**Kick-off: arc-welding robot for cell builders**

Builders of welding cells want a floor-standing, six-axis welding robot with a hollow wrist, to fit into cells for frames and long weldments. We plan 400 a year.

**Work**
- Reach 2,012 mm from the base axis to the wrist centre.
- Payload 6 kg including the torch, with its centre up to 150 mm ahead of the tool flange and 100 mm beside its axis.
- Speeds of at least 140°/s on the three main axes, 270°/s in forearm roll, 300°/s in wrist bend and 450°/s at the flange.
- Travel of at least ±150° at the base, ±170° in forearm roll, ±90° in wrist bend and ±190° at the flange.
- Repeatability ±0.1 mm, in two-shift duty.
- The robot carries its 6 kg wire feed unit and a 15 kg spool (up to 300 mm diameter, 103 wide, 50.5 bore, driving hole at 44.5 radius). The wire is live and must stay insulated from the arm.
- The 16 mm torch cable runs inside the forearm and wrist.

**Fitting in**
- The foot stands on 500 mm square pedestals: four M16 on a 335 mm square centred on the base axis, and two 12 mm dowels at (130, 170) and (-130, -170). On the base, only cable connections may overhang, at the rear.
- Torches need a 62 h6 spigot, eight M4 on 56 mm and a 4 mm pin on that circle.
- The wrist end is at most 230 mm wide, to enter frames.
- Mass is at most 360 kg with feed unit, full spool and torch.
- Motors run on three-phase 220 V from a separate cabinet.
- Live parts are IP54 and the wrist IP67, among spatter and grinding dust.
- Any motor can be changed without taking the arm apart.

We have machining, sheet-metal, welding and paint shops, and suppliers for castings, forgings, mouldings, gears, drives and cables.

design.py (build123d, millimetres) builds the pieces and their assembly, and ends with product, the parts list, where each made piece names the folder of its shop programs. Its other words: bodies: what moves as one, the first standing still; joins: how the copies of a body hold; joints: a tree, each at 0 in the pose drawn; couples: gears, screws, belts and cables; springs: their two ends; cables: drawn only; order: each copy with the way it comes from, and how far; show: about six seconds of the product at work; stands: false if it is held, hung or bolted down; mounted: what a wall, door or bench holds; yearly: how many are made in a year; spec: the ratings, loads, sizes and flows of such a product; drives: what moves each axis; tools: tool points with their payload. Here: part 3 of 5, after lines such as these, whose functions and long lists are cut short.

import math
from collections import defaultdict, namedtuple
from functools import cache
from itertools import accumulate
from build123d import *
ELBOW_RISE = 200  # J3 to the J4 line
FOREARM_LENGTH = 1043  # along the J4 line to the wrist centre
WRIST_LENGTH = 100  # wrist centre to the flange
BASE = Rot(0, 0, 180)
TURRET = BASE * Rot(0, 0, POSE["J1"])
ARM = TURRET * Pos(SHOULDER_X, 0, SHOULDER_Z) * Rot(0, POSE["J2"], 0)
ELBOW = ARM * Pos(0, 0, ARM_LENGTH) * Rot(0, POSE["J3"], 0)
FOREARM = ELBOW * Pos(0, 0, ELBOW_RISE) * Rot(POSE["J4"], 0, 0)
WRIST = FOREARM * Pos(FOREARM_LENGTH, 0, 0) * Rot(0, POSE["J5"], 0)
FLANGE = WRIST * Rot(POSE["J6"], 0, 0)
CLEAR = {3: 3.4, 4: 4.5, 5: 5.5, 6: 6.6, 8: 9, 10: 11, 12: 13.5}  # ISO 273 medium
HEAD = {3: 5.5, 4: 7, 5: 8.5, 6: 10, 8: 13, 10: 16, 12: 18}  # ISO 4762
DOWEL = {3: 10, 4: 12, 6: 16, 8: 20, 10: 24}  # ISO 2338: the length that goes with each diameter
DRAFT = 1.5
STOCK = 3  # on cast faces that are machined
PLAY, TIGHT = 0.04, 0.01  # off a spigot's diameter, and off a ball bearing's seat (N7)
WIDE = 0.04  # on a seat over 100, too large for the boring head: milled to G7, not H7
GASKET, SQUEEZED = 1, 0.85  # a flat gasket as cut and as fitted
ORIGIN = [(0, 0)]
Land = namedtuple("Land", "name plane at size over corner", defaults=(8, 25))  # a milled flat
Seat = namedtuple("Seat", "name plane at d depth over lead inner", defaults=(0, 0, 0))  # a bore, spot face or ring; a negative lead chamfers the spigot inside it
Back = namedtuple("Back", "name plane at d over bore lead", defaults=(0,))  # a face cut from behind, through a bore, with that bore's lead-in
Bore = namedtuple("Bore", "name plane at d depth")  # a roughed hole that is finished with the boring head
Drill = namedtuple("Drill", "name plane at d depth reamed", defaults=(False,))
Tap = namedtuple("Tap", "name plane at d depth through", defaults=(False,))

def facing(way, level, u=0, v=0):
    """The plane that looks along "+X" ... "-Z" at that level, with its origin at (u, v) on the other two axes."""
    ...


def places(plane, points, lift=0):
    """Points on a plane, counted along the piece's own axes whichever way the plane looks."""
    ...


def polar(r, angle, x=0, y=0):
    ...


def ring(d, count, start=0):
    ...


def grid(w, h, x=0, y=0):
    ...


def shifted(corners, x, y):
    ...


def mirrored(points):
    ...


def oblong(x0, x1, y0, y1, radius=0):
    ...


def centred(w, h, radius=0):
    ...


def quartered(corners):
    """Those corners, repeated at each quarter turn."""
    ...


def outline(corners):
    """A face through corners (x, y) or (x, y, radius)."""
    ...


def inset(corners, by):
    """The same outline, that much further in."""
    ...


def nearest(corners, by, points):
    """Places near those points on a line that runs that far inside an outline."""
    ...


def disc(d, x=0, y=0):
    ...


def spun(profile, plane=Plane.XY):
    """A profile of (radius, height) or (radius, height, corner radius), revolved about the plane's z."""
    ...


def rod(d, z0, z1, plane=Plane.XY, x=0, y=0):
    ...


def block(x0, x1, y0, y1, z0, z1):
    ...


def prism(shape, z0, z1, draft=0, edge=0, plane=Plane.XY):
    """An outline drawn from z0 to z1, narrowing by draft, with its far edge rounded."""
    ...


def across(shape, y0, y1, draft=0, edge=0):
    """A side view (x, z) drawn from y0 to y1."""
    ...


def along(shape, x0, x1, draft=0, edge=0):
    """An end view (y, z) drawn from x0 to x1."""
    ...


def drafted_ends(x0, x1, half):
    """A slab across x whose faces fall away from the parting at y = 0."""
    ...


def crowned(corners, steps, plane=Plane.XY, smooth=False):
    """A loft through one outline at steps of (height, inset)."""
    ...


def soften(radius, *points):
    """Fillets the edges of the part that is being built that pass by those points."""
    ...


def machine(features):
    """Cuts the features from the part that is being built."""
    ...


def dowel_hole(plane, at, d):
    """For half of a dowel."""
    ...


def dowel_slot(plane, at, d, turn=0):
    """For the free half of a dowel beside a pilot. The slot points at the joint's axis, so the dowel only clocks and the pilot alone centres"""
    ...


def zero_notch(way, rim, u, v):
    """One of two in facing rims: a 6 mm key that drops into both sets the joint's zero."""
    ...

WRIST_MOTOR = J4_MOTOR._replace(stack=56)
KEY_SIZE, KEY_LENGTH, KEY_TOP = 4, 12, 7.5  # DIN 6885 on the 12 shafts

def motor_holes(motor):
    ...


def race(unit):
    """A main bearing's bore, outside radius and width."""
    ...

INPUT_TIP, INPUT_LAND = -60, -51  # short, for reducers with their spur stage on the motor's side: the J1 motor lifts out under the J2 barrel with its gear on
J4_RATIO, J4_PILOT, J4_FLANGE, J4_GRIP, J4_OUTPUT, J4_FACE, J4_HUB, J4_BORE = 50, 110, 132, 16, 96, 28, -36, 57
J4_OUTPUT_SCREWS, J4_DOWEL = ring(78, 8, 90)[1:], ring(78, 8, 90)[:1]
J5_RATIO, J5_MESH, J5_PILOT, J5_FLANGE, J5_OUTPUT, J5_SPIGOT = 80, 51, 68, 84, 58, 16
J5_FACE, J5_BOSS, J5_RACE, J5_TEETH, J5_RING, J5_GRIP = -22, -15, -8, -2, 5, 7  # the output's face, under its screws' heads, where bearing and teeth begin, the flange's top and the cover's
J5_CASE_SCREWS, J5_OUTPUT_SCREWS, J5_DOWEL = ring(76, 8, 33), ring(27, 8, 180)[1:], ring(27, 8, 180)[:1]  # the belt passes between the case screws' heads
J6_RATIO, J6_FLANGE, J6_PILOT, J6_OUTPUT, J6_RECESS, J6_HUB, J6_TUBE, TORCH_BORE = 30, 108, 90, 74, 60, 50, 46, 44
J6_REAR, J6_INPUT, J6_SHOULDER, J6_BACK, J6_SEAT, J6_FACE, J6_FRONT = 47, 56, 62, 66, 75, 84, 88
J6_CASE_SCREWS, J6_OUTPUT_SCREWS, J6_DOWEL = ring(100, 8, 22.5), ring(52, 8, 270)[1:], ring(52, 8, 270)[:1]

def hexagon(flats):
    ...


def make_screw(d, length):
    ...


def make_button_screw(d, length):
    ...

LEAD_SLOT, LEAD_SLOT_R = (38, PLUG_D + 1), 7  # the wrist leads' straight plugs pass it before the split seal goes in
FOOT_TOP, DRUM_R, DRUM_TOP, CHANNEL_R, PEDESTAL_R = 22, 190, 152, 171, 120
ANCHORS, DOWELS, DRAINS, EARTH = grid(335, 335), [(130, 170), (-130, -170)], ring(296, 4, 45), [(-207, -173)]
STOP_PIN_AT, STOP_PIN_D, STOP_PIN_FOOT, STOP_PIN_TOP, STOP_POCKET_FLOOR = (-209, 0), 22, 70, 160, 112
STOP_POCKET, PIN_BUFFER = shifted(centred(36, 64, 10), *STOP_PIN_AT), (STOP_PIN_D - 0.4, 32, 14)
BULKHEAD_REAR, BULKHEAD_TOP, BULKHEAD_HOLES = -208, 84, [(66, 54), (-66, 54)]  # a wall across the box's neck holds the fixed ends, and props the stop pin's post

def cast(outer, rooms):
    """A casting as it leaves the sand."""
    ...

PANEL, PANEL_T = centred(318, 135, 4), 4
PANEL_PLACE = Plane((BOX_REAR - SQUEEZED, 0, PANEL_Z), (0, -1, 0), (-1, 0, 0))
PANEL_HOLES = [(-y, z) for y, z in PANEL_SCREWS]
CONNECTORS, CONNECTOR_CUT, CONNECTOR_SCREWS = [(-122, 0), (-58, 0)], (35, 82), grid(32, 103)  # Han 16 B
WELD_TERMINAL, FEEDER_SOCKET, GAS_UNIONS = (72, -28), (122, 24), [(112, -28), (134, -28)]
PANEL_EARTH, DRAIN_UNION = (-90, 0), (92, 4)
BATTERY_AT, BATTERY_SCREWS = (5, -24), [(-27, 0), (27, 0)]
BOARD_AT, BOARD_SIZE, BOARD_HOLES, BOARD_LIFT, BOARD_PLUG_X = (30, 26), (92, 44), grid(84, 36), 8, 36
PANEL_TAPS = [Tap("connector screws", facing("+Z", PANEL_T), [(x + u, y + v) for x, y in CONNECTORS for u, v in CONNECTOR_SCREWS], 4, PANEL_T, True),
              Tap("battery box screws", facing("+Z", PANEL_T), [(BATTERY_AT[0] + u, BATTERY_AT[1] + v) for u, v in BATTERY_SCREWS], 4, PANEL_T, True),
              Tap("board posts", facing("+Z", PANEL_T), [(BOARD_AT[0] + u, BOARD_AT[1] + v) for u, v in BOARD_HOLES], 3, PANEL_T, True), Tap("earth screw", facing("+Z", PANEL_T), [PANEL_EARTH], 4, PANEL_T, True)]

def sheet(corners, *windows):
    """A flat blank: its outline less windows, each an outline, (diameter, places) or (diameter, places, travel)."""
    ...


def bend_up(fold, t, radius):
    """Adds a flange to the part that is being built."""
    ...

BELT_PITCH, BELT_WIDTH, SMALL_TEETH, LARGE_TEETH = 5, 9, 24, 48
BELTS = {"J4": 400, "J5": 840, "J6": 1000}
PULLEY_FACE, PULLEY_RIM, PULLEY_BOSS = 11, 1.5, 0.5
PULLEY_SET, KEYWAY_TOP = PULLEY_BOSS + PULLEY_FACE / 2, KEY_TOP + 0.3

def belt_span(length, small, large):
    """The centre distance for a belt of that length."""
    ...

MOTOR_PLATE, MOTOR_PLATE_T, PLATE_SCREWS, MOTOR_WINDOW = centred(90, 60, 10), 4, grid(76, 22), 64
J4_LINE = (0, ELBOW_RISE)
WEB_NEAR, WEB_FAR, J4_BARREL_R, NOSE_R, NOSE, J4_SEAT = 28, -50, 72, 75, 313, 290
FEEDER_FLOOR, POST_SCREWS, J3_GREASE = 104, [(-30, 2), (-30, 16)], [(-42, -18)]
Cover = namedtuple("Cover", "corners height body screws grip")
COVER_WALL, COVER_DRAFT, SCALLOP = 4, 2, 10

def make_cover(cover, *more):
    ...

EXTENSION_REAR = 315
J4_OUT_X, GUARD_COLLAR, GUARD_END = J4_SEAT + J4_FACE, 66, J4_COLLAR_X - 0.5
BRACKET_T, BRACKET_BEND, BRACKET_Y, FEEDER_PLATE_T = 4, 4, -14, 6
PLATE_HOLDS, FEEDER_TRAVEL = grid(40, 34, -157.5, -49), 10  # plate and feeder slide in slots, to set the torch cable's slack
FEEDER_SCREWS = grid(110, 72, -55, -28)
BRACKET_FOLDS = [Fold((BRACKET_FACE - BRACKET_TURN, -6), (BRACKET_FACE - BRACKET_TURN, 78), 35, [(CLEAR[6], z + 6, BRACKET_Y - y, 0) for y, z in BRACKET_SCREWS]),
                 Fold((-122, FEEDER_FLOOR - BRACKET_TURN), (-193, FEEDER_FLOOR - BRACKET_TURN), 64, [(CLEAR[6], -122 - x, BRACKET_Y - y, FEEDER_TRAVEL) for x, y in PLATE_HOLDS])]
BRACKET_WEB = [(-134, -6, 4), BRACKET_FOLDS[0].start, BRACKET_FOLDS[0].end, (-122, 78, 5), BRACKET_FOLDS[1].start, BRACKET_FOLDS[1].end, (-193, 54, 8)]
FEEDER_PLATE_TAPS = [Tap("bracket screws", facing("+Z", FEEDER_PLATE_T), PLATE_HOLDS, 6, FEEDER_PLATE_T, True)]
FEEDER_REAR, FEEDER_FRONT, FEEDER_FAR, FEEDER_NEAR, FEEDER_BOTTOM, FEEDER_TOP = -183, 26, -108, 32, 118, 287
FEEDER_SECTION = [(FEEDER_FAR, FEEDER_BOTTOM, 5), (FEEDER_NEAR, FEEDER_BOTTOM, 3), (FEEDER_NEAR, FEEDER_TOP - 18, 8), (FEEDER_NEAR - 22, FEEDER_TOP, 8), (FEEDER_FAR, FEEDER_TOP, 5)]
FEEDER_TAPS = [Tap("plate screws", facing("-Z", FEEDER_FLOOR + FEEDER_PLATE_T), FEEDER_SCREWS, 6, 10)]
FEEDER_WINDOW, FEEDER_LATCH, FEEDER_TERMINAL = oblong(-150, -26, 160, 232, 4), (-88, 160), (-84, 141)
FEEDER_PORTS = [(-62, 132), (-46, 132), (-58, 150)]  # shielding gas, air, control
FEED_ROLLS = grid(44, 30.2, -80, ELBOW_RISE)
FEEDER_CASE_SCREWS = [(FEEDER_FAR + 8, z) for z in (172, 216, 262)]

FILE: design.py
def make_feeder_bracket():
    with BuildPart() as bracket:
        extrude(sheet(BRACKET_WEB), BRACKET_T)
        for fold in BRACKET_FOLDS:
            bend_up(fold, BRACKET_T, BRACKET_BEND)
    return bracket.part


def feeder_plate_blank():
    return sheet(oblong(-215, 14, -78, 42, 5), (CLEAR[6], FEEDER_SCREWS), (CLEAR[6], POST_SCREWS, FEEDER_TRAVEL))


def make_feeder_plate():
    with BuildPart() as plate:
        extrude(feeder_plate_blank(), FEEDER_PLATE_T)
        machine(FEEDER_PLATE_TAPS)
    return plate.part


def make_feeder_case():
    line = facing("+X", 0, *J4_LINE)
    with BuildPart() as case:
        add(along(FEEDER_SECTION, FEEDER_REAR, FEEDER_FRONT))
        add(along(inset(FEEDER_SECTION, 2), FEEDER_REAR + 2, FEEDER_FRONT - 2), mode=Mode.SUBTRACT)
        add(block(FEEDER_REAR + 8, FEEDER_FRONT - 8, -4, 50, FEEDER_BOTTOM + 12, 300), mode=Mode.SUBTRACT)
        add([rod(18, FEEDER_FLOOR + FEEDER_PLATE_T, FEEDER_BOTTOM + 8, Plane.XY, *at) for at in FEEDER_SCREWS])
        add([across(sheet(oblong(x - 14, x + 14, FEEDER_TOP - 1, FEEDER_TOP + 14), oblong(x - 6, x + 6, FEEDER_TOP + 2, FEEDER_TOP + 8)), -36, -14) for x in (-143, -18)])  # hinges
        add([make_button_screw(4, 1).moved(at) for way, level in (("+X", FEEDER_FRONT), ("-X", FEEDER_REAR)) for at in places(facing(way, level), FEEDER_CASE_SCREWS)])
        add(prism(shifted(centred(2 * FEEDER_TRAVEL + 4, 28, 4), POST_SCREWS[0][0], 9), FEEDER_BOTTOM - 1, FEEDER_BOTTOM + 3), mode=Mode.SUBTRACT)  # over the post's screws
        add([along([(FEEDER_FAR + 1, z), (FEEDER_FAR - 3.5, z), (FEEDER_FAR - 3.5, z + 3), (FEEDER_FAR + 1, z + 11)], x - 32, x + 32) for x in (-140, -17) for z in (140, 160, 180, 232, 252)])  # louvres
        add(spun([(0, FEEDER_REAR + 1), (19, FEEDER_REAR + 1), (19, FEEDER_REAR - 12), (13, FEEDER_REAR - 16), (8, FEEDER_REAR - 80), (0, FEEDER_REAR - 80)], line))  # conduit inlet
        add(spun([(0, FEEDER_FRONT - 1), (20, FEEDER_FRONT - 1), (20, FEEDER_FRONT + 6), (11, FEEDER_FRONT + 8), (9.5, FEEDER_FRONT + 30), (0, FEEDER_FRONT + 30)], line))  # torch outlet
        add(rod(24, FEEDER_FRONT - 1, FEEDER_FRONT + 24, Plane.YZ, *FEEDER_TERMINAL))
        add([rod(12, FEEDER_FRONT - 1, FEEDER_FRONT + 12, Plane.YZ, *at) for at in FEEDER_PORTS])
        add([rod(18, FEEDER_REAR - 24, FEEDER_REAR + 1, Plane.YZ, -40, 137), rod(30, FEEDER_REAR - 14, FEEDER_REAR + 1, Plane.YZ, -72, 225)])  # gas inlet, control socket
        machine(FEEDER_TAPS)
    return case.part


def make_feeder_door():
    with BuildPart() as door:
        add(along(inset(FEEDER_SECTION, -3), FEEDER_REAR - 1, FEEDER_FRONT + 1) & across(oblong(FEEDER_REAR - 1, FEEDER_FRONT + 1, FEEDER_BOTTOM + 5, FEEDER_TOP + 9, 10), -13, 50))
        add(along(FEEDER_SECTION, FEEDER_REAR - 2, FEEDER_FRONT + 2), mode=Mode.SUBTRACT)
        add(across(FEEDER_WINDOW, 20, 50), mode=Mode.SUBTRACT)
        add(across(disc(38, *FEEDER_LATCH), FEEDER_NEAR, FEEDER_NEAR + 3))
    return door.part


def make_feeder_window():
    with BuildPart() as window:
        add(across(FEEDER_WINDOW, FEEDER_NEAR, FEEDER_NEAR + 2))
        add(across(disc(38, *FEEDER_LATCH), 20, 50), mode=Mode.SUBTRACT)
    return window.part


def make_feeder_latch():
    with BuildPart() as latch:
        add(across(disc(26, *FEEDER_LATCH), FEEDER_NEAR + 3, FEEDER_NEAR + 6))
        add(across(shifted(centred(6, 22, 2), *FEEDER_LATCH), FEEDER_NEAR + 6, FEEDER_NEAR + 13))
    return latch.part


def make_feeder_drive():
    """The drive plate with its gear motor and four feed rolls."""
    with BuildPart() as drive:
        add(block(FEEDER_REAR + 2, FEEDER_FRONT - 2, -22, -6, ELBOW_RISE - 42, ELBOW_RISE + 42))
        add(across(disc(70, -80, ELBOW_RISE), -22, FEEDER_FAR + 8))
        add([across(disc(30, *at), -6, 6) for at in FEED_ROLLS])
    return drive.part


# ---------------------------------------------------------------- forearm extension
EXTENSION_FRONT, EXTENSION_SPIGOT, EXTENSION_BORE = 525, 130, 90
J4_LAND, FORK_LAND, LID_FACE = 333, 510, 69  # under the screws' heads at each end, and under the lids

EXTENSION_SECTION = [(-72, -68, 30), (0, -73, 300), (72, -68, 30), (72, 68, 30), (0, 73, 300), (-72, 68, 30)]
EXTENSION_LID, EXTENSION_LID_T = oblong(346, 496, -46, 46, 24), 5
LID_WINDOW = inset(EXTENSION_LID, 12)
EXTENSION_LID_SCREWS = nearest(EXTENSION_LID, 6, [(346, 46), (421, 46), (496, 46), (496, -46), (421, -46), (346, -46)])
FORK_SCREWS, FORK_DOWEL, FORK_LEAD_Z = ring(114, 6), ring(114, 1, 270), 54.5
EXTENSION_CUTS = [
    Seat("rear face", facing("-X", EXTENSION_REAR), ORIGIN, 2 * NOSE_R + 6, 0, 7),
    Seat("reducer seat", facing("-X", EXTENSION_REAR), ORIGIN, J4_OUTPUT + WIDE, J4_OUT_X - EXTENSION_REAR, 0, 0.5),
    Seat("guard tube seat", facing("-X", J4_OUT_X), ORIGIN, GUARD_COLLAR, 3),
    Seat("rear bore", facing("-X", J4_OUT_X + 3), ORIGIN, 56, J4_LAND - J4_OUT_X + 1),
    Back("rear screw land", facing("+X", J4_LAND), ORIGIN, 90, 5, 56),
    Drill("reducer screws", facing("-X", J4_OUT_X), J4_OUTPUT_SCREWS, CLEAR[6], J4_LAND - J4_OUT_X + 4),
    Seat("ways to the fork screws", facing("-X", EXTENSION_REAR), FORK_SCREWS, HEAD[8] + 1, J4_LAND - EXTENSION_REAR + 8),
    dowel_hole(facing("-X", J4_OUT_X), J4_DOWEL, 6),
    zero_notch("+Y", NOSE_R - 0.5, EXTENSION_REAR + 2, 0),
    Seat("front face", facing("+X", EXTENSION_FRONT + 4), ORIGIN, 2 * NOSE_R + 6, 0, 7),
    Seat("spigot", facing("+X", EXTENSION_FRONT + 4), ORIGIN, 2 * NOSE_R + 18, 4, 0, -0.5, EXTENSION_SPIGOT - PLAY),
    Seat("front bore", facing("+X", EXTENSION_FRONT + 4), ORIGIN, EXTENSION_BORE, EXTENSION_FRONT - FORK_LAND + 8),
    Back("front screw land", facing("-X", FORK_LAND), ORIGIN, 130, 5, EXTENSION_BORE),
    Drill("fork screws", facing("+X", EXTENSION_FRONT + 4), FORK_SCREWS, CLEAR[8], EXTENSION_FRONT - FORK_LAND + 8),
    Land("lead slot", facing("+X", FORK_LAND - 4), [(0, FORK_LEAD_Z)], LEAD_SLOT, EXTENSION_FRONT - FORK_LAND + 8, LEAD_SLOT_R),
    dowel_hole(facing("+X", EXTENSION_FRONT + 4), FORK_DOWEL, 6),
    *(Land("lid face", facing(way, side * LID_FACE), [(421, 0)], (158, 140), 5, 9) for way, side in (("+Y", 1), ("-Y", -1))),
    *(Tap("lid screws", facing(way, side * LID_FACE), EXTENSION_LID_SCREWS, 4, 8) for way, side in (("+Y", 1), ("-Y", -1))),
]


@cache
def extension_outer():
    ends = [(0, 300), (NOSE_R - 0.5, 300), (NOSE_R - 0.5, 330, 6), (100, 362), (100, 482), (NOSE_R - 0.5, 512, 6), (NOSE_R - 0.5, 540), (0, 540)]
    with BuildPart() as extension:
        add(along(inset(EXTENSION_SECTION, 0.6), 335, 507) & spun(ends, Plane.YZ))
        add(spun([*ends[:3], (70, 345), (70, 497), *ends[-3:]], Plane.YZ) & drafted_ends(EXTENSION_REAR - 4, EXTENSION_FRONT + 8, 80))
    return extension.part


@cache
def extension_rooms():
    with BuildPart() as room:
        add(spun([(0, EXTENSION_REAR - 32), (25, EXTENSION_REAR - 30), (25, J4_LAND + STOCK), (65, J4_LAND + STOCK, 4), (65, FORK_LAND - STOCK, 2), (EXTENSION_BORE / 2 - STOCK, FORK_LAND - STOCK),
                  (EXTENSION_BORE / 2 - STOCK, EXTENSION_FRONT + 36), (0, EXTENSION_FRONT + 38)], Plane.YZ))
        add(along(centred(112, 126, 24), 364, 478))
        add([across(LID_WINDOW, side * 40, side * 98, 1) for side in (1, -1)])
    return (room.part,)


def make_extension():
    with BuildPart() as extension:
        add(cast(extension_outer(), extension_rooms()))
        machine(EXTENSION_CUTS)
    return extension.part


def extension_lid_blank():
    return sheet(EXTENSION_LID, (CLEAR[4], EXTENSION_LID_SCREWS))


def make_extension_lid():
    with BuildPart() as lid:
        extrude(extension_lid_blank(), EXTENSION_LID_T)
    return lid.part


def lid_gasket_blank():
    return sheet(EXTENSION_LID, LID_WINDOW, (CLEAR[4], EXTENSION_LID_SCREWS))


def make_lid_gasket():
    with BuildPart() as gasket:
        extrude(lid_gasket_blank(), GASKET)
    return gasket.part


# ---------------------------------------------------------------- fork
TIP, TIP_R, BEAM_SLOPE = (FOREARM_LENGTH, 0), 54, 14
FORK_SIDE = [(541, -22, 30), (606, -24, 45), (686, 27, 160), *((*polar(TIP_R * math.sqrt(2), a - BEAM_SLOPE, *TIP), TIP_R - 1) for a in (-45, 45)), (770, 122, 400), (541, 119, 36)]
BEAM_IN, BEAM_LAND, BEAM_FLOOR, BEAM_FACE, BEAM_RIM = 66, 74, 76, 83, 7
UNDERSIDE = [(515, -90), (545, -80, 30), (610, -22, 200), (700, 36), (700, 100), (515, 100)]
TUNNEL_TOP, BRIDGE_END = 35, 850
MOTOR_Z = 74  # the wrist motors' axes
J5_SPAN, J6_SPAN = (belt_span(BELTS[joint], SMALL_TEETH, SMALL_TEETH) for joint in ("J5", "J6"))
J5_MOTOR_AT, J6_MOTOR_AT = ((FOREARM_LENGTH - math.sqrt(span ** 2 - MOTOR_Z ** 2), MOTOR_Z) for span in (J5_SPAN, J6_SPAN))
COVER_SCREWS = nearest(FORK_SIDE, 5, [(541, 90), (654, 125), (795, 120), (905, 90), (1012, 64), (1100, -14), (985, -45), (874, -17), (727, 15), (614, -20), (541, 10)])
SUPPORT_BEARING = (50, 65, 7)  # 6810; its outer ring floats in a plain bore, and the reducer's bearing alone locates the wrist
SEAL_BOSS_Y, J5_SEAL, SUPPORT_SEAL = 62, (J5_OUTPUT, J5_PILOT, 4), (*SUPPORT_BEARING[:2], 5)  # a lip seal on each side of the wrist
J5_ZERO, ZERO_PAD_ANGLE = [(55.5, 17)], 17  # a pin through the pad on the near beam's tip into the wrist sets J5's zero
ROOT_BORE = EXTENSION_BORE + STOCK  # the J4 screws are driven through it
FORK_CUTS = [
    *(Land("cover face", facing(way, side * BEAM_FACE), [(820, 32)], (690, 310)) for way, side in (("+Y", 1), ("-Y", -1))),
    *(Tap("cover screws", facing(way, side * BEAM_FACE), COVER_SCREWS, 4, 8) for way, side in (("+Y", 1), ("-Y", -1))),
    *(f for way, side, at in (("+Y", 1, J6_MOTOR_AT), ("-Y", -1, J5_MOTOR_AT)) for f in (
        Land("motor plate seat", facing(way, side * BEAM_LAND, *at), ORIGIN, (94, 64), 10, 9), Tap("motor plate screws", facing(way, side * BEAM_LAND, *at), PLATE_SCREWS, 4, 10, True))),
    Seat("J5 reducer face", facing("-Y", -BEAM_LAND, *TIP), ORIGIN, J5_FLANGE + 2, 0, 10),
    Seat("J5 reducer bore", facing("-Y", -BEAM_LAND, *TIP), ORIGIN, J5_PILOT, BEAM_LAND - SEAL_BOSS_Y + 1, 0, 0.5),
    Tap("J5 reducer screws", facing("-Y", -BEAM_LAND, *TIP), J5_CASE_SCREWS, 3, 8.5),
    Seat("bearing face", facing("+Y", BEAM_LAND, *TIP), ORIGIN, 74, 0, 4),
    Seat("support bore, roughed", facing("+Y", BEAM_LAND, *TIP), ORIGIN, SUPPORT_BEARING[1] - 0.8, BEAM_LAND - SEAL_BOSS_Y + 1),
    Seat("support bore", facing("+Y", BEAM_LAND, *TIP), ORIGIN, SUPPORT_BEARING[1], 1, 0, 1),
    Bore("support bore", facing("-Y", SEAL_BOSS_Y, *TIP), ORIGIN, SUPPORT_BEARING[1], BEAM_LAND - SEAL_BOSS_Y),
    Drill("zero pin hole", facing("+Y", BEAM_FACE, *TIP), J5_ZERO, 4, BEAM_FACE - BEAM_IN + 1, True),
    Seat("root face", facing("-X", EXTENSION_FRONT), ORIGIN, 2 * NOSE_R + 10, 0, 7),
    Seat("spigot seat", facing("-X", EXTENSION_FRONT), ORIGIN, EXTENSION_SPIGOT + WIDE, 4, 0, 0.5),
    Tap("extension screws", facing("-X", EXTENSION_FRONT + 4), FORK_SCREWS, 8, 13),
    Land("lead slot", facing("-X", EXTENSION_FRONT + 31), [(0, FORK_LEAD_Z)], LEAD_SLOT, 27, LEAD_SLOT_R),
    dowel_slot(facing("-X", EXTENSION_FRONT + 4), FORK_DOWEL, 6, 90),
]
FORK_VENTS = [Drill("air holes", facing(way, side * BEAM_FLOOR), [(760, 94), (760, 56), (826, 70)], 6.6, 13) for way, side in (("+Y", 1), ("-Y", -1))]  # between the motors' room and the belts'


@cache
def fork_outer():
    wide = BEAM_FACE + STOCK
    with BuildPart() as fork:
        add(crowned(FORK_SIDE, [(-wide, 0), (-wide / 2, -3.5), (0, -5), (wide / 2, -3.5), (wide, 0)], Plane.XZ, True))
        root = rod(2 * NOSE_R + 2, 500, 690, Plane.YZ) & drafted_ends(EXTENSION_FRONT - 4, 700, 80)
        add(root & across(UNDERSIDE, 0, 80, DRAFT).fuse(across(UNDERSIDE, 0, -80, DRAFT)))
        add([rod(24, 96, 114, Plane.XY, BRIDGE_END - 8, y) for y in (-48, 48)])  # accessory bosses
        soften(6, (536, 0, NOSE_R + 1))
        soften(10, (604, 36, -26))
        soften(3, (830, 48, 111), (830, -48, 111))
        add(across([(*polar(u, ZERO_PAD_ANGLE, *polar(v, ZERO_PAD_ANGLE + 90, *TIP)), r) for u, v, r in oblong(40, 64, -22, 22, 5)], BEAM_IN - 6, wide, 2))
        add([across(oblong(BRIDGE_END - 7, BRIDGE_END + 7, -23, -6, 3), side * (BEAM_IN - 6), side * wide, 2) for side in (1, -1)])  # cable-tie lugs
        for side in (1, -1):
            pocket = across(inset(FORK_SIDE, BEAM_RIM - 0.3), side * (wide + 1), side * BEAM_FLOOR, 3).cut(*(across(disc(13, *at), side * BEAM_IN, side * (wide + 2), 2) for at in COVER_SCREWS))
            add(pocket, mode=Mode.SUBTRACT)
    return fork.part


@cache
def fork_rooms():
    """The gap between the beams with the torch cable's tunnel, and the motors' room in the arch."""
    reach = [(552, -105), (1130, -105), (1130, 90), (870, 160), (552, 160)]
    with BuildPart() as gap:
        add(prism([(BRIDGE_END, -BEAM_IN, 64), (1200, -BEAM_IN), (1200, BEAM_IN), (BRIDGE_END, BEAM_IN, 64)], -120, 180))
        add(prism([(553, -BEAM_IN + 1, 50), (930, -BEAM_IN + 1), (930, BEAM_IN - 1), (553, BEAM_IN - 1, 50)], -120, TUNNEL_TOP))
        add(across(reach, 0, 80, DRAFT).fuse(across(reach, 0, -80, DRAFT)), mode=Mode.INTERSECT)
        add(spun([(0, EXTENSION_FRONT - 33), (ROOT_BORE / 2, EXTENSION_FRONT - 30), (ROOT_BORE / 2, EXTENSION_FRONT + 1), (0, EXTENSION_FRONT + 1)], Plane.YZ))
        add(rod(ROOT_BORE, EXTENSION_FRONT, 580, Plane.YZ) & block(500, 600, -80, 80, -80, TUNNEL_TOP))
        for side in (1, -1):
            add(across(disc(J5_FLANGE + 2, *TIP), side * (BEAM_IN + 1), side * SEAL_BOSS_Y, 10), mode=Mode.SUBTRACT)
            add(across(disc(SUPPORT_SEAL[1] - 2 * STOCK, *TIP), side * 60, side * 100, 1))
    with BuildPart() as motors:
        add(across([(552, TUNNEL_TOP + 6, 10), (BRIDGE_END - 8, TUNNEL_TOP + 6, 10), (BRIDGE_END - 8, 99, 10), (765, 116, 100), (552, 116, 28)], 1 - BEAM_IN, BEAM_IN - 1))
        add([across(shifted(centred(MOTOR_WINDOW + 1, MOTOR_WINDOW + 1, 6), *at), side * 55, side * 105, 1) for at in (J5_MOTOR_AT, J6_MOTOR_AT) for side in (1, -1)])
    return gap.part, motors.part


def make_fork():
    with BuildPart() as fork:
        add(cast(fork_outer(), fork_rooms()))
        machine(FORK_CUTS + FORK_VENTS)
    return fork.part


FORK_COVER_H, FORK_KNEE, FORK_HOLLOW = 17, 12.2, [(-STOCK, COVER_WALL), (7, 5), (9.6, 8), (13, 24)]  # height, inset


@cache
def fork_crown():
    """A low wall and a shallow slope, blended into each other and into the flat top."""
    with BuildPart() as crown:
        add(prism(inset(FORK_SIDE, -0.15), -STOCK, FORK_KNEE, COVER_DRAFT))
        extrude(crown.faces().sort_by(Axis.Z)[-1], FORK_COVER_H - FORK_KNEE, taper=77)
        fillet(crown.edges().filter_by_position(Axis.Z, FORK_KNEE - 0.01, FORK_KNEE + 0.01), 9)
        fillet(crown.faces().sort_by(Axis.Z)[-1].edges(), 50)
    return crown.part


FORK_COVER = Cover(FORK_SIDE, FORK_COVER_H, lambda wall: crowned(FORK_SIDE, FORK_HOLLOW) if wall else fork_crown(), COVER_SCREWS, 5)
NEAR_COVER = FORK_COVER._replace(corners=mirrored(FORK_SIDE), body=lambda wall: FORK_COVER.body(wall).mirror(Plane.XZ), screws=mirrored(COVER_SCREWS))


@cache
def make_far_fork_cover():
    return make_cover(FORK_COVER)


def make_near_fork_cover():
    with BuildPart() as cover:
        add(make_far_fork_cover())
        mirror(about=Plane.XZ, mode=Mode.REPLACE)
    return cover.part


def fork_gasket_blank():
    window = outline(inset(FORK_SIDE, 5.5)).cut(*(disc(11, *at) for at in COVER_SCREWS)).faces().sort_by(SortBy.AREA)[-1]
    return Face(outline(inset(FORK_SIDE, -0.2)).outer_wire(), [window.outer_wire(), *(disc(4.2, *at).outer_wire() for at in COVER_SCREWS)])


def make_fork_gasket():
    with BuildPart() as gasket:
        extrude(fork_gasket_blank(), GASKET)
    return gasket.part


# ---------------------------------------------------------------- wrist
# Belt and mitres run at the motor's speed and torque, and the spur pair about halves the speed, ahead of the J6 reducer, which divides their play by 30.
HEAD_HALF, HEAD_FACE, PLATE_FACE, CHEEK_IN, CHEEK_FACE, CHEEK_R = 64, 86, 94, 27, 60, 41
HEAD_SQUARE = quartered([(HEAD_HALF, 22, 20), (60, 35, 20), (60, 60, 18), (35, 60, 20), (22, HEAD_HALF, 20)])
HEAD_SCREWS, PLATE_DOWEL, J6_ZERO, PLATE_BOSS, PLATE_STEP, PLATE_LAND = grid(100, 100), [(39, -55)], [(-39, 55)], 110, 1.5, 88.5  # a gauge from the tool pin to that hole sets J6's zero
MODULE, PINION_TEETH, RING_TEETH, TOOTH_X, TOOTH_WIDTH = 1, 28, 58, J6_INPUT, J6_SHOULDER - J6_INPUT
PINION_Y, PINION_TIP = MODULE * (PINION_TEETH + RING_TEETH) / 2, MODULE * (PINION_TEETH / 2 + 1)
MITRE_MODULE, MITRE_TEETH, MITRE_BACK, MITRE_BORE, MITRE_PIN, MITRE_ROOM, MITRE_WAY = 1.25, 18, 20, 8, 16.8, 28, 25
PINION_BEARING, CROSS_BEARING = (12, 28, 8), (12, 24, 6)  # 6001, 6901
HUB_SEAL, CROSS_SEAL = (J6_TUBE, 54, 4), (12, 21, 4)
PLATE_SPIGOT, REDUCER_ROOM, GEAR_ROOM, GEAR_FLOOR = 118, J6_FLANGE + 3, 98, 53  # the pinion's way stays inside the spigot's bore and its O-ring
TRUNNION_D, TRUNNION_PILOT, TRUNNION_END = SUPPORT_BEARING[0], 4, 81.5
TRUNNION_SCREWS, RETAINER_SCREWS, GEAR_ROOM_PLUG = [polar(19, a) for a in (75, 145, 215, 285)], [(38, 21), (38, -21)], (0, 40)
SHIM = 0.3  # under the pinion's bearings and retainer, and under the trunnion: chosen from 0.1 to 0.5 to set each mitre's apex and the backlash
J5_SEAT, CAP_Y = BEAM_LAND + J5_FACE, CHEEK_IN - 1
WRIST_CUTS = [
    Land("plate face", facing("+X", HEAD_FACE), ORIGIN, (260, 260)),
    Seat("spigot bore", facing("+X", HEAD_FACE), ORIGIN, PLATE_SPIGOT + WIDE, HEAD_FACE - J6_SEAT + 1, 0, 2),  # the lead-in holds the plate's O-ring
    Seat("reducer room", facing("+X", J6_SEAT - 1), ORIGIN, REDUCER_ROOM, J6_SEAT - 1 - J6_SHOULDER),
    Seat("gear room", facing("+X", J6_SHOULDER), ORIGIN, GEAR_ROOM, J6_SHOULDER - GEAR_FLOOR),
    Seat("pinion way", facing("+X", J6_SEAT - 1), [(PINION_Y, 0)], 2 * PINION_TIP + 1, J6_SEAT - 1 - GEAR_FLOOR),
    Seat("seal seat", facing("+X", GEAR_FLOOR), ORIGIN, HUB_SEAL[1], HUB_SEAL[2], 0, 0.5),
    Seat("tube way", facing("+X", GEAR_FLOOR - HUB_SEAL[2]), ORIGIN, J6_TUBE + 2, 4),
    Seat("pinion bearing seat", facing("+X", GEAR_FLOOR), [(PINION_Y, 0)], PINION_BEARING[1] - TIGHT, GEAR_FLOOR - MITRE_BACK + SHIM, 0, 0.5),
    Seat("mitre way", facing("+X", MITRE_BACK - SHIM), [(PINION_Y, 0)], MITRE_WAY, MITRE_BACK - SHIM - 2),
    Tap("retainer screws", facing("+X", GEAR_FLOOR), RETAINER_SCREWS, 4, 9),
    Tap("grease outlet", facing("+X", GEAR_FLOOR), [GEAR_ROOM_PLUG], 8, GEAR_FLOOR - J6_REAR, True),
    Tap("plate screws", facing("+X", HEAD_FACE), HEAD_SCREWS, 4, 11),
    dowel_hole(facing("+X", HEAD_FACE), PLATE_DOWEL, 3),
    Seat("cheek face", facing("+Y", CHEEK_FACE - SHIM), ORIGIN, 2 * CHEEK_R + 10, 0, 5),
    Seat("mitre room", facing("+Y", CHEEK_FACE - SHIM), ORIGIN, MITRE_ROOM, CHEEK_FACE - CHEEK_IN + 3, 0, 2 - SHIM),  # the lead-in holds the trunnion's O-ring
    Drill("J5 pilot bore", facing("+Y", 3 - CHEEK_IN), ORIGIN, J5_SPIGOT, J5_SEAT - CHEEK_IN + 5, True),
    Tap("trunnion screws", facing("+Y", CHEEK_FACE - SHIM), TRUNNION_SCREWS, 4, 10),
    Seat("cheek face", facing("-Y", -CHEEK_FACE), ORIGIN, 2 * CHEEK_R + 10, 0, 5),
    Seat("J5 reducer seat", facing("-Y", -CHEEK_FACE), ORIGIN, J5_OUTPUT + 2, CHEEK_FACE - J5_SEAT),
    Seat("J5 pilot bore", facing("-Y", -J5_SEAT), ORIGIN, J5_SPIGOT, 0.5, 0, 0.5),
    Tap("J5 screws", facing("-Y", -J5_SEAT), J5_OUTPUT_SCREWS, 5, 15),
    dowel_hole(facing("-Y", -J5_SEAT), J5_DOWEL, 4),
    Drill("zero pin hole", facing("+Y", HEAD_HALF), J5_ZERO, 4, 8, True),
]
WRIST_GREASE = [Tap("grease inlet", facing("-X", -CHEEK_R), [(PINION_Y, 0)], 8, CHEEK_R - MITRE_ROOM / 2 + 1, True)]  # over the mitres and through the pinion's open bearings to the gear room


@cache
def wrist_outer():
    top = HEAD_FACE + STOCK
    with BuildPart() as wrist:
        add(along(inset(HEAD_SQUARE, -0.2), top, 58, DRAFT, 8))
        add(spun([(0, J6_REAR), (54, J6_REAR, 8), (62, 62), (0, 62)], Plane.YZ))
        cheek = [(70, -54), (70, 54), (20, CHEEK_R + 2, 60), (-CHEEK_R, CHEEK_R - 2, CHEEK_R - 3), (-CHEEK_R, 2 - CHEEK_R, CHEEK_R - 3), (20, -CHEEK_R - 2, 60)]
        for side in (1, -1):
            front = [(72, side * (CHEEK_IN - 3)), (72, side * 70), (-50, side * 70), (-50, side * (CHEEK_IN - 0.8))]
            add(across(cheek, side * 10, side * 72) & prism(front, -70, 70) & along(inset(HEAD_SQUARE, 0.5), 71, -50, 1))
    return wrist.part


@cache
def wrist_rooms():
    tube, gears, reducer, step = J6_TUBE / 2 - 2, GEAR_ROOM / 2 - STOCK, REDUCER_ROOM / 2 - STOCK, J6_SHOULDER + STOCK
    return (spun([(0, J6_REAR - 1), (tube, J6_REAR - 1), (tube + 0.5, GEAR_FLOOR + STOCK), (gears, GEAR_FLOOR + STOCK, 3), (gears, step), (reducer, step, 3), (reducer, HEAD_FACE + STOCK),
                  (reducer - 1, HEAD_FACE + 25), (0, HEAD_FACE + 25)], Plane.YZ),)


def make_wrist_housing():
    with BuildPart() as wrist:
        add(cast(wrist_outer(), wrist_rooms()))
        machine(WRIST_CUTS + WRIST_GREASE)
    return wrist.part


# The pieces on the J6 axis lie along z, as far from the wrist centre as they are fitted.
FLANGE_D, SEAL = 62, (62, 76, 5)
TOOL_TAPS, TOOL_PIN, FLANGE_LAND = ring(56, 8, 22.5), [(0, -28)], WRIST_LENGTH - 5.5
WRIST_PLATE_CUTS = [
    Seat("spigot", facing("-Z", J6_SEAT), ORIGIN, 196, HEAD_FACE - J6_SEAT, 0, -0.5, PLATE_SPIGOT - PLAY),
    Seat("reducer bore", facing("-Z", J6_SEAT), ORIGIN, J6_PILOT, J6_FRONT - J6_SEAT + 0.5, 0, 0.5),
    Seat("seal seat", facing("-Z", J6_FRONT + 0.5), ORIGIN, SEAL[1], PLATE_FACE - J6_FRONT + 0.5, 0, 0.3),
    Seat("seal seat", facing("+Z", PLATE_FACE), ORIGIN, SEAL[1], 0.5, 0, 0.5),
    Tap("reducer screws", facing("-Z", J6_SEAT), J6_CASE_SCREWS, 3, 8),
    Seat("step round the boss", facing("+Z", PLATE_FACE), ORIGIN, 170, PLATE_STEP, 0, 0, PLATE_BOSS),
    Seat("screw heads", facing("+Z", PLATE_FACE - PLATE_STEP), HEAD_SCREWS, 8, PLATE_FACE - PLATE_STEP - PLATE_LAND),
    Drill("screw holes", facing("+Z", PLATE_LAND), HEAD_SCREWS, CLEAR[4], 4),
    Drill("dowel and zero holes", facing("-Z", HEAD_FACE), PLATE_DOWEL + J6_ZERO, 3, PLATE_FACE - HEAD_FACE, True),
]


def make_wrist_plate():
    with BuildPart() as plate:
        add(prism(HEAD_SQUARE, J6_SEAT, PLATE_FACE))
        machine(WRIST_PLATE_CUTS)
    return plate.part


RETAINER, RETAINER_T = [(26, -26, 4), (41, -26, 4), (47, -10), (47, 10), (41, 26, 4), (26, 26, 4)], 2


def retainer_blank():
    """A horseshoe under the pinion, over its bearing's outer ring."""
    return sheet((outline(RETAINER) - disc(PINION_BEARING[1] - 4, PINION_Y)).faces()[0], (CLEAR[4], RETAINER_SCREWS))


def make_bearing_retainer():
    with BuildPart() as retainer:
        extrude(retainer_blank(), RETAINER_T, dir=(0, 0, 1))
    return retainer.part


def pinion_shim_blank():
    return sheet(disc(PINION_BEARING[1] - 0.2), (MITRE_WAY, ORIGIN))


def make_pinion_shim():
    with BuildPart() as shim:
        extrude(pinion_shim_blank(), SHIM)
    return shim.part


def trunnion_shim_blank():
    return sheet(disc(TRUNNION_D - 2), (MITRE_ROOM + 4, ORIGIN), (CLEAR[4], TRUNNION_SCREWS))


def make_trunnion_shim():
    with BuildPart() as shim:
        extrude(trunnion_shim_blank(), SHIM)
    return shim.part


PILOT_R, FLANGE_R = (J6_RECESS - PLAY) / 2, FLANGE_D / 2 - 0.005  # spigot 62 h6
TOOL_FLANGE = [(TORCH_BORE / 2, J6_FACE), (PILOT_R - 0.5, J6_FACE), (PILOT_R, J6_FACE + 0.5), (PILOT_R, J6_FRONT + 0.2), (FLANGE_R, J6_FRONT + 1.2), (FLANGE_R, WRIST_LENGTH - 0.3), (FLANGE_R - 0.3, WRIST_LENGTH), (TORCH_BORE / 2, WRIST_LENGTH)]
TOOL_FLANGE_CUTS = [Seat("screw heads", facing("+Z", WRIST_LENGTH), J6_OUTPUT_SCREWS, 6, WRIST_LENGTH - FLANGE_LAND), Drill("screw holes", facing("+Z", FLANGE_LAND), J6_OUTPUT_SCREWS, CLEAR[3], FLANGE_LAND - J6_FACE + 1),
                    Tap("tool screws", facing("+Z", WRIST_LENGTH), TOOL_TAPS, 4, 8), Drill("pin hole", facing("+Z", WRIST_LENGTH), TOOL_PIN, 4, 6.5, True),  # 8 x M4 on 56, pin 4 H7
                    dowel_hole(facing("-Z", J6_FACE), J6_DOWEL, 3)]
RING_BORE_R, RING_TIP = J6_HUB / 2 - 0.02, MODULE * (RING_TEETH / 2 + 1)  # shrunk on the wave generator's hub, 0.04 tight
RING_GEAR = [(RING_BORE_R + 0.4, TOOTH_X), (RING_TIP, TOOTH_X), (RING_TIP, J6_SHOULDER), (RING_BORE_R + 0.4, J6_SHOULDER), (RING_BORE_R, J6_SHOULDER - 0.4), (RING_BORE_R, TOOTH_X + 0.4)]
BACKLASH, MITRE_BACKLASH = 0.04, 0.06  # off each wheel; together 0.9 minutes of arc at the flange


def flank_angle(r, module, teeth, backlash):
    """Half the angle of a tooth space at that radius, for 20 degree involute teeth."""
    pitch, involute = module * teeth / 2, lambda a: math.tan(a) - a
    base = pitch * math.cos(math.radians(20))
    return math.degrees((math.pi * module / 2 + backlash) / 2 / pitch - involute(math.radians(20)) + involute(math.acos(min(base / r, 1))))


def tooth_space(module, teeth, backlash):
    """One space between teeth, on the x axis."""
    pitch = module * teeth / 2
    root, tip = pitch - 1.25 * module, pitch + 1.1 * module
    low = max(root, pitch * math.cos(math.radians(20)))
    sides = [[polar(r, side * flank_angle(r, module, teeth, backlash)) for r in (low, (low + tip) / 2, tip)] for side in (1, -1)]
    feet = [polar(root, side * flank_angle(low, module, teeth, backlash)) for side in (1, -1)]
    corners = [sides[0][0], *feet, sides[1][0]] if low > root else feet
    over = [sides[1][2], (tip + module, 0), sides[0][2]]
    return Wire([*(Edge.make_line(a, b) for line in (corners, over) for a, b in zip(line, line[1:])), *(Edge.make_three_point_arc(*side) for side in sides)])


def cut_teeth(teeth):
    space = Solid.extrude(Face(tooth_space(MODULE, teeth, BACKLASH)).moved(Location((0, 0, TOOTH_X))), (0, 0, TOOTH_WIDTH))
    add([space.rotate(Axis.Z, (k + 0.5) * 360 / teeth) for k in range(teeth)], mode=Mode.SUBTRACT)


def make_tool_flange():
    with BuildPart() as flange:
        revolve(Plane.XZ * outline(TOOL_FLANGE), Axis.Z)
        machine(TOOL_FLANGE_CUTS)
    return flange.part


def make_ring_gear():
    with BuildPart() as gear:
        revolve(Plane.XZ * outline(RING_GEAR), Axis.Z)
        cut_teeth(RING_TEETH)
    return gear.part


MITRE_TOE, JOURNAL_R, MITRE_R = 8, PINION_BEARING[0] / 2 + 0.005, MITRE_BORE / 2 - 0.01
MITRE_END = [(0, MITRE_TOE), (MITRE_R - 0.3, MITRE_TOE), (MITRE_R, MITRE_TOE + 0.3), (MITRE_R, MITRE_BACK), (JOURNAL_R - 0.3, MITRE_BACK), (JOURNAL_R, MITRE_BACK + 0.3)]
RETAINER_X = GEAR_FLOOR + SHIM
PINION_SHAFT = [*MITRE_END, (JOURNAL_R, RETAINER_X), (7.5, RETAINER_X), (7.5, TOOTH_X), (PINION_TIP, TOOTH_X), (PINION_TIP, J6_SHOULDER), (0, J6_SHOULDER)]
CROSS_END = TRUNNION_END + PULLEY_BOSS + PULLEY_FACE + PULLEY_RIM - PINION_Y
PULLEY_R = WRIST_MOTOR.shaft / 2 - 0.01
CROSS_SHAFT = [*MITRE_END, (JOURNAL_R, TRUNNION_END - PINION_Y - 1), (PULLEY_R, TRUNNION_END - PINION_Y), (PULLEY_R, CROSS_END - 0.4), (PULLEY_R - 0.4, CROSS_END), (0, CROSS_END)]
SHAFT_PIN_HOLE = Drill("pin hole", facing("+X", MITRE_BORE / 2), [(0, MITRE_PIN)], 3, MITRE_BORE + 1)
KEY_START = TRUNNION_END + PULLEY_BOSS - PINION_Y
CROSS_KEYWAY = Land("keyway", facing("+X", KEY_TOP - KEY_SIZE), [(0, KEY_START + 8)], (KEY_SIZE, 16), 3, 1.5)
SPACER_LENGTH = RETAINER_X - MITRE_BACK - 2 * PINION_BEARING[2]
SPACER = oblong(JOURNAL_R + 0.1, 8, 0, SPACER_LENGTH)


def make_pinion_shaft():
    with BuildPart() as shaft:
        revolve(Plane.XZ * outline(PINION_SHAFT), Axis.Z)
        cut_teeth(PINION_TEETH)
        machine([SHAFT_PIN_HOLE])
    return shaft.part


def make_cross_shaft():
    with BuildPart() as shaft:
        revolve(Plane.XZ * outline(CROSS_SHAFT), Axis.Z)
        machine([SHAFT_PIN_HOLE, CROSS_KEYWAY])
    return shaft.part


def make_bearing_spacer():
    with BuildPart() as spacer:
        revolve(Plane.XZ * outline(SPACER), Axis.Z)
    return spacer.part


def make_mitre_gear():
    """A stock mitre gear with the apex of its pitch cone at the origin."""
    pitch, slant = MITRE_MODULE * MITRE_TEETH / 2, MITRE_MODULE / math.sqrt(2)
    toe, cone = 0.72, pitch * math.sqrt(2)
    tip, root = (pitch + slant, pitch - slant), (pitch - 1.6 * slant, pitch + 1.6 * slant)
    back_cone = Plane((0, 0, 2 * pitch), (1, 0, -1), (1, 0, 1))
    space = back_cone * tooth_space(MITRE_MODULE, 2 * cone / MITRE_MODULE, MITRE_BACKLASH)
    gap = Solid.make_loft([space.transform_geometry(Matrix([[k, 0, 0, 0], [0, k, 0, 0], [0, 0, k, 0], [0, 0, 0, 1]])) for k in (0.6, 1.1)], True)
    with BuildPart() as gear:
        add(spun([(MITRE_BORE / 2, toe * root[1]), (toe * root[0], toe * root[1]), (toe * tip[0], toe * tip[1]), tip, root, (8, root[1] + 1), (8, MITRE_BACK), (MITRE_BORE / 2, MITRE_BACK)]))
        add([gap.rotate(Axis.Z, (k + 0.5) * 360 / MITRE_TEETH) for k in range(MITRE_TEETH)], mode=Mode.SUBTRACT)
        machine([Drill("pin hole", facing("+X", 8), [(0, MITRE_PIN)], 3, 17)])
    return gear.part


CROSS_BEARINGS = (PINION_Y + MITRE_BACK, TRUNNION_END - CROSS_BEARING[2])
SUPPORT_Y, CROSS_R, TRUNNION_START = BEAM_LAND - 6, (CROSS_BEARING[1] - TIGHT) / 2, CHEEK_FACE - TRUNNION_PILOT
TRUNNION = [(CROSS_R + 0.4, TRUNNION_START), (MITRE_ROOM / 2 - 0.5, TRUNNION_START), ((MITRE_ROOM - PLAY) / 2, TRUNNION_START + 0.5), ((MITRE_ROOM - PLAY) / 2, CHEEK_FACE), (TRUNNION_D / 2 - 0.7, CHEEK_FACE),
            ((TRUNNION_D - PLAY) / 2, CHEEK_FACE + 1.5), ((TRUNNION_D - PLAY) / 2, SUPPORT_Y - 1.5), (TRUNNION_D / 2 + 0.005, SUPPORT_Y - 1),
            (TRUNNION_D / 2 + 0.005, SUPPORT_Y + SUPPORT_BEARING[2]), (27.5, SUPPORT_Y + SUPPORT_BEARING[2]),
            (27.5, TRUNNION_END), (CROSS_R + 0.4, TRUNNION_END), (CROSS_R, TRUNNION_END - 0.4), (CROSS_R, CROSS_BEARINGS[1]), (CROSS_SEAL[1] / 2, CROSS_BEARINGS[1]), (CROSS_SEAL[1] / 2, CROSS_BEARINGS[0] + CROSS_BEARING[2]),
            (CROSS_R, CROSS_BEARINGS[0] + CROSS_BEARING[2]), (CROSS_R, TRUNNION_START + 0.4)]
TRUNNION_LAND = CHEEK_FACE + 16
TRUNNION_CUTS = [Seat("screw heads", facing("+Z", TRUNNION_END), TRUNNION_SCREWS, 7.5, TRUNNION_END - TRUNNION_LAND), Drill("screw holes", facing("+Z", TRUNNION_LAND), TRUNNION_SCREWS, CLEAR[4], 17)]


def make_trunnion():
    with BuildPart() as trunnion:
        revolve(Plane.XZ * outline(TRUNNION), Axis.Z)
        machine(TRUNNION_CUTS)
    return trunnion.part


# ---------------------------------------------------------------- bought torch, along z from the flange; its neck bends to -y
TORCH_SCREWS = [at for at in TOOL_TAPS if abs(at[1]) < 20]
TORCH_CLAMP, NECK_START, NECK_BEND, NECK_RADIUS, NECK_ANGLE, NECK_RUN, NOZZLE_LENGTH = (100, 128), 232, 268, 60, 23, 52, 88
NECK_END = Pos(0, -NECK_RADIUS, NECK_BEND) * Rot(NECK_ANGLE, 0, 0) * Pos(0, NECK_RADIUS, 0)


def make_torch_mount():
    """Insulating flange, shock sensor and holder."""
    with BuildPart() as mount:
        add(spun([(FLANGE_D / 2 + 0.02, -4), (36, -4), (36, 24, 2), (TORCH_BORE / 2, 24), (TORCH_BORE / 2, 0), (FLANGE_D / 2 + 0.02, 0)]))
        add(along([(-23, 20), (-35, 20), (-43, 40, 5), (-43, 108, 5), (-24, TORCH_CLAMP[1]), (-10, TORCH_CLAMP[1]), (-10, TORCH_CLAMP[0]), (-26, TORCH_CLAMP[0]), (-26, 26)], -16, 16))
        add(prism(oblong(-21, 21, -22, 30, 5), *TORCH_CLAMP))
        add([rod(30, 90, 140), block(-0.75, 0.75, 0, 31, *TORCH_CLAMP)], mode=Mode.SUBTRACT)
        seats = [facing(way, side * 16, 22, sum(TORCH_CLAMP) / 2) for way, side in (("+X", 1), ("-X", -1))]
        add([rod(11, 0, 6, plane) for plane in seats], mode=Mode.SUBTRACT)
        add([make_screw(5, 2).moved(plane.location) for plane in seats])  # the slit holder's clamp screws
        machine([Seat("heads", facing("+Z", 24), TORCH_SCREWS, 7.5, 15), Drill("screws", facing("+Z", 9), TORCH_SCREWS, CLEAR[4], 9), Drill("pin", facing("-Z", 0), TOOL_PIN, 4.03, 6.5)])
    return mount.part


def make_torch_body():
    with BuildPart() as body:
        add(spun([(0, TORCH_CLAMP[0]), (15, TORCH_CLAMP[0]), (15, TORCH_CLAMP[1]), (19, TORCH_CLAMP[1] + 2), (19, 148), (15, 148), (15, 186), (20, 186), (20, 202), (12, 214), (16, 217), (16, 222), (11, 225), (11, NECK_START), (0, NECK_START)]))
    return body.part


def make_torch_nut():
    with BuildPart() as nut:
        add(prism(sheet(hexagon(44), (30, ORIGIN)), 148, 186))
    return nut.part


def make_torch_coupling():
    with BuildPart() as coupling:
        add(spun([(0, 48), (11, 48), (11, 78), (17, 78), (17, 94), (12, 94), (12, TORCH_CLAMP[0]), (0, TORCH_CLAMP[0])]))
    return coupling.part

def make_torch_neck():
    with BuildPart() as neck:
        add(along([(14, NECK_START, 2), (14, NECK_START + 24, 2), (-12, NECK_START + 24), (-26, NECK_START + 22, 3), (-26, NECK_START + 2, 3), (-12, NECK_START)], -13, 13))
        add(block(-14, 14, -27, -14, NECK_START + 10, NECK_START + 14), mode=Mode.SUBTRACT)  # between the neck clamp's two ears
        add([make_screw(4, 2).moved(facing("+X", 13, -20, NECK_START + z).location) for z in (6, 18)])
        add(rod(15, NECK_START + 20, NECK_BEND))
        revolve(disc(15).moved(Location((0, 0, NECK_BEND))), Axis((0, -NECK_RADIUS, NECK_BEND), (1, 0, 0)), NECK_ANGLE)
        add(rod(15, 0, NECK_RUN + 20).moved(NECK_END))
        add(rod(6, NECK_RUN + 20, NECK_RUN + NOZZLE_LENGTH - 2).moved(NECK_END))  # contact tip
    return neck.part


def make_torch_nozzle():
    with BuildPart() as nozzle:
        add(spun([(7.5, 0), (10, 0), (10, 46), (10.5, 47), (10.5, 68), (8.5, NOZZLE_LENGTH), (7, NOZZLE_LENGTH), (7.5, 60)]))
    return nozzle.part


# ---------------------------------------------------------------- assembly: where each copy sits, and the order of fitting
LINKS = {"base": BASE, "turret": TURRET, "arm": ARM, "elbow": ELBOW, "forearm": FOREARM, "wrist": WRIST, "flange": FLANGE}
SHAFTS = {"J1 rotor": "turret", "J2 rotor": "turret", "J3 rotor": "elbow", "J4 input": "elbow", "J4 rotor": "elbow", "J5 input": "forearm", "J5 rotor": "forearm",
          "J6 input": "wrist", "J6 pinion": "wrist", "J6 cross shaft": "wrist", "J6 rotor": "forearm", "spool": "turret"}  # each turning body, and the link that carries it
AT, WHERE, BODIES, JOINS = defaultdict(list), {}, {body: [] for body in (*LINKS, *SHAFTS)}, []
FLIP, HERE = Rot(180, 0, 0), Location()
WASHER = (4.3, 12, 1)  # ISO 7093
INSERTS = ("Harness insert", "Welding line insert")


def on(way, level, u=0, v=0):
    return facing(way, level, u, v).location


def over(at, points, z=0):
    return [at * Pos(u, v, z) for u, v in points]


def under(at, points, z=0):
    return [spot * FLIP for spot in over(at, points, z)]


def fit(name, body, *spots, press=None):
    """Copies of a piece at places on a body; gives their names."""
    copies = []
    for spot in spots or [HERE]:
        AT[name].append(LINKS[SHAFTS.get(body, body)] * spot)
        copies.append(f"{name}-{len(AT[name])}")
        WHERE[copies[-1]] = AT[name][-1]
    BODIES[body] += copies
    JOINS.extend([copy, press, "press"] for copy in copies if press)
    return copies


def point(at, local=(0, 0, 0)):
    return [round(c, 3) for c in (at * Pos(*local)).position]


def heading(at, local=(0, 0, 1)):
    return [round(c, 6) for c in (at * Pos(*local)).position - at.position]


def put(copies, side=1, travel=150, like=None):
    """A step: they come along the first copy's own z, from above (1) or below (-1), or from any way in its coordinates."""
    return {"put": copies, "from": heading(WHERE[like or copies[0]], side if isinstance(side, tuple) else (0, 0, side)), "travel": travel}


def group(name, steps, like, side=1, travel=300):
    return [{"group": name, "steps": steps}, put([f"@{name}"], side, travel, like)]


def led(step, at, *moves, turn=0):
    """The same step along several straight moves, from its place outward, after a turn about z."""
    twist = {"turn": {"at": point(at), "axis": heading(at), "angle": turn}} if turn else {}
    return {"put": step["put"], **twist, "path": [heading(at, move) for move in moves]} if moves else step


def screws(body, d, length, spots, travel=0):
    return put(fit(f"Screw M{d}x{length}", body, *spots), 1, travel or length + 5)


def plugs(body, taps):
    return [put(fit("Grease plug", body, *places(f.plane, f.at)), 1, 400) for f in taps if "grease" in f.name]


def dowel(body, d, face, holder):
    """Pressed half way into its holder, at a place on the joint's face."""
    return put(fit(f"Dowel {d}", body, face * Pos(0, 0, -DOWEL[d] / 2), press=holder), 1, 20)


def bearing(name, at, inner, shaft, outer, housing, outer_at=None):
    return fit(f"{name} inner ring", inner, at, press=shaft) + fit(f"{name} outer ring", outer, outer_at or at, press=housing)


def motor(size, body, rotor, at):
    return fit(f"{size} motor stator", body, at) + fit(f"{size} motor rotor", rotor, at) + fit(f"{size} motor brake", body, at) + fit(f"{size} motor encoder", body, at)


def main_drive(joint, size, unit, servo, body, at, output, output_at, turn, motor_way=(), twist=0):
    """The cycloidal reducer, and then the motor with its input gear, into the housing on that body."""
    seat, rotor = at * Pos(0, 0, unit.motor) * Rot(0, 0, turn), f"{joint} rotor"
    reducer = [*fit(f"{size} reducer case", body, at), *fit(f"{size} reducer carrier", output, output_at), *fit(f"{size} reducer seal", body, at * Pos(0, 0, unit.nose)),
               *fit(f"{size} reducer bearing", body, at * Pos(0, 0, unit.nose + 5), at * Pos(0, 0, unit.length - race(unit)[2]))]
    ready = [{"put": reducer}, put(fit(f"{size} reducer O-ring", body, at * Pos(0, 0, unit.over + 10)), 1, 40), dowel(output, unit.dowel, *under(output_at, unit.dowel_at), reducer[1])]
    geared = [{"put": motor(size, body, rotor, seat)}, put(fit("Motor O-ring", body, seat * Pos(0, 0, -3)), -1, 60), put(fit(f"{size} reducer input gear", rotor, seat), -1), screws(rotor, 6, 30, under(seat, ORIGIN, INPUT_LAND), 45)]
    bench, offer = group(f"{joint} motor", geared, geared[0]["put"][0], 1, 200)
    return [*group(f"{joint} reducer", ready, reducer[0], -1, 200), screws(body, unit.bolt, unit.bolt_length, under(at, unit.bolts, unit.under)), put(fit("Carrier O-ring", output, output_at * Pos(0, 0, 0.9)), -1, 30),
            bench, led(offer, LINKS[body], *motor_way, turn=twist), screws(body, 8, 25, over(seat, motor_holes(servo), servo.plate), 200)]


def pulley(body, at, side):
    """A small keyed pulley, with its set screw on the key."""
    screw = at * on("+X", KEY_TOP + 8, 0, PULLEY_SET)
    return [put(fit("Pulley", body, at), side, 40), put(fit("Pulley set screw", body, screw), 1, 22)]


def belt_motor(joint, body, shaft, at, parts, boss):
    """A small motor with its plate and pulley, put in as one and screwed down where the belt is tight."""
    plate = at * Pos(0, 0, -MOTOR_PLATE_T) * Rot(0, 0, 90)
    steps = [{"put": parts}, put(fit("Motor plate", body, plate), -1, 40), screws(body, 4, 10, over(at, motor_holes(WRIST_MOTOR), WRIST_MOTOR.plate)),
             *pulley(shaft, at * Pos(0, 0, boss - WRIST_MOTOR.nose), -1)]
    return [*group(f"{joint} motor", steps, parts[0], -1, 200), put(fit("Washer", body, *under(plate, PLATE_SCREWS)), 1, 40), put(fit("Button screw", body, *under(plate, PLATE_SCREWS, -WASHER[2])), 1, 17)]


def motor_plugs(body, power, signal, travel):
    return put(fit("Motor plug", body, power) + fit("Encoder plug", body, signal), 1, travel)


def cover(name, body, at, kind, length):
    return [put(fit(name, body, at), 1, 100), screws(body, 4, length, over(at, kind.screws, kind.grip))]


BASE_CLAMPS = [on("+X", BULKHEAD_REAR, *at) * Rot(0, 0, turn) for at, turn in zip(BULKHEAD_HOLES, (-138, 0))]  # turned to suit the loops' lanes


def fit_base():
    pin, tapes = Pos(*STOP_PIN_AT), fit("Outer slide tape", "base") + fit("Inner slide tape", "base")
    JOINS.extend([tape, "Base-1", "glue"] for tape in tapes)
    return [{"put": fit("Base", "base")}, put(tapes, 1, 140), put(fit("Stop pin", "base", pin, press="Base-1"), 1, 100), put(fit("Pin buffer", "base", pin * Pos(0, 0, STOP_PIN_TOP - PIN_BUFFER[2]), press="Stop pin-1"), 1, 30),
            *(put(fit(name, "base", at, press="Base-1"), -1, 130) for name, at in zip(INSERTS, BASE_CLAMPS))]


def fit_panel():
    at, inward = PANEL_PLACE.location, PANEL_PLACE.location * Pos(*BOARD_AT) * FLIP
    power, signal = over(at, CONNECTORS, PANEL_T)
    steps = [{"put": fit("Connector panel", "base", at)}, put(fit("Power connector", "base", power) + fit("Connector", "base", signal), 1, 40), screws("base", 4, 8, over(at, PANEL_TAPS[0].at, PANEL_T + 4)),
             put(fit("Drain union", "base", *over(at, [DRAIN_UNION], PANEL_T)), 1, 40),
             put(fit("Welding terminal", "base", *over(at, [WELD_TERMINAL], PANEL_T)) + fit("Feeder socket", "base", *over(at, [FEEDER_SOCKET], PANEL_T)) + fit("Gas union", "base", *over(at, GAS_UNIONS, PANEL_T)), 1, 40),
             put(fit("Lock nut M24", "base", *under(at, [WELD_TERMINAL, FEEDER_SOCKET])) + fit("Lock nut M12", "base", *under(at, [*GAS_UNIONS, DRAIN_UNION])), 1, 30),
             put(fit("Board post", "base", *over(inward, BOARD_HOLES)), 1, 30), put(fit("Battery board", "base", inward * Pos(0, 0, BOARD_LIFT)), 1, 30), screws("base", 3, 6, over(inward, BOARD_HOLES, BOARD_LIFT + 1.6)),
             put(fit("Battery box", "base", *over(at, [BATTERY_AT], PANEL_T)), 1, 80), screws("base", 4, 8, over(at, PANEL_TAPS[1].at, PANEL_T + 4)),
             put(fit("Washer", "base", *under(at, [PANEL_EARTH])), 1, 40), screws("base", 4, 5, under(at, [PANEL_EARTH], -WASHER[2]), 40)]
    return [put(fit("Panel gasket", "base", at * Pos(0, 0, -SQUEEZED)), 1, 40), *group("panel", steps, "Connector panel-1", 1, 120), screws("base", 5, 12, over(at, PANEL_HOLES, PANEL_T)),
            screws("base", 6, 10, over(HERE, EARTH, FOOT_TOP + 4))]
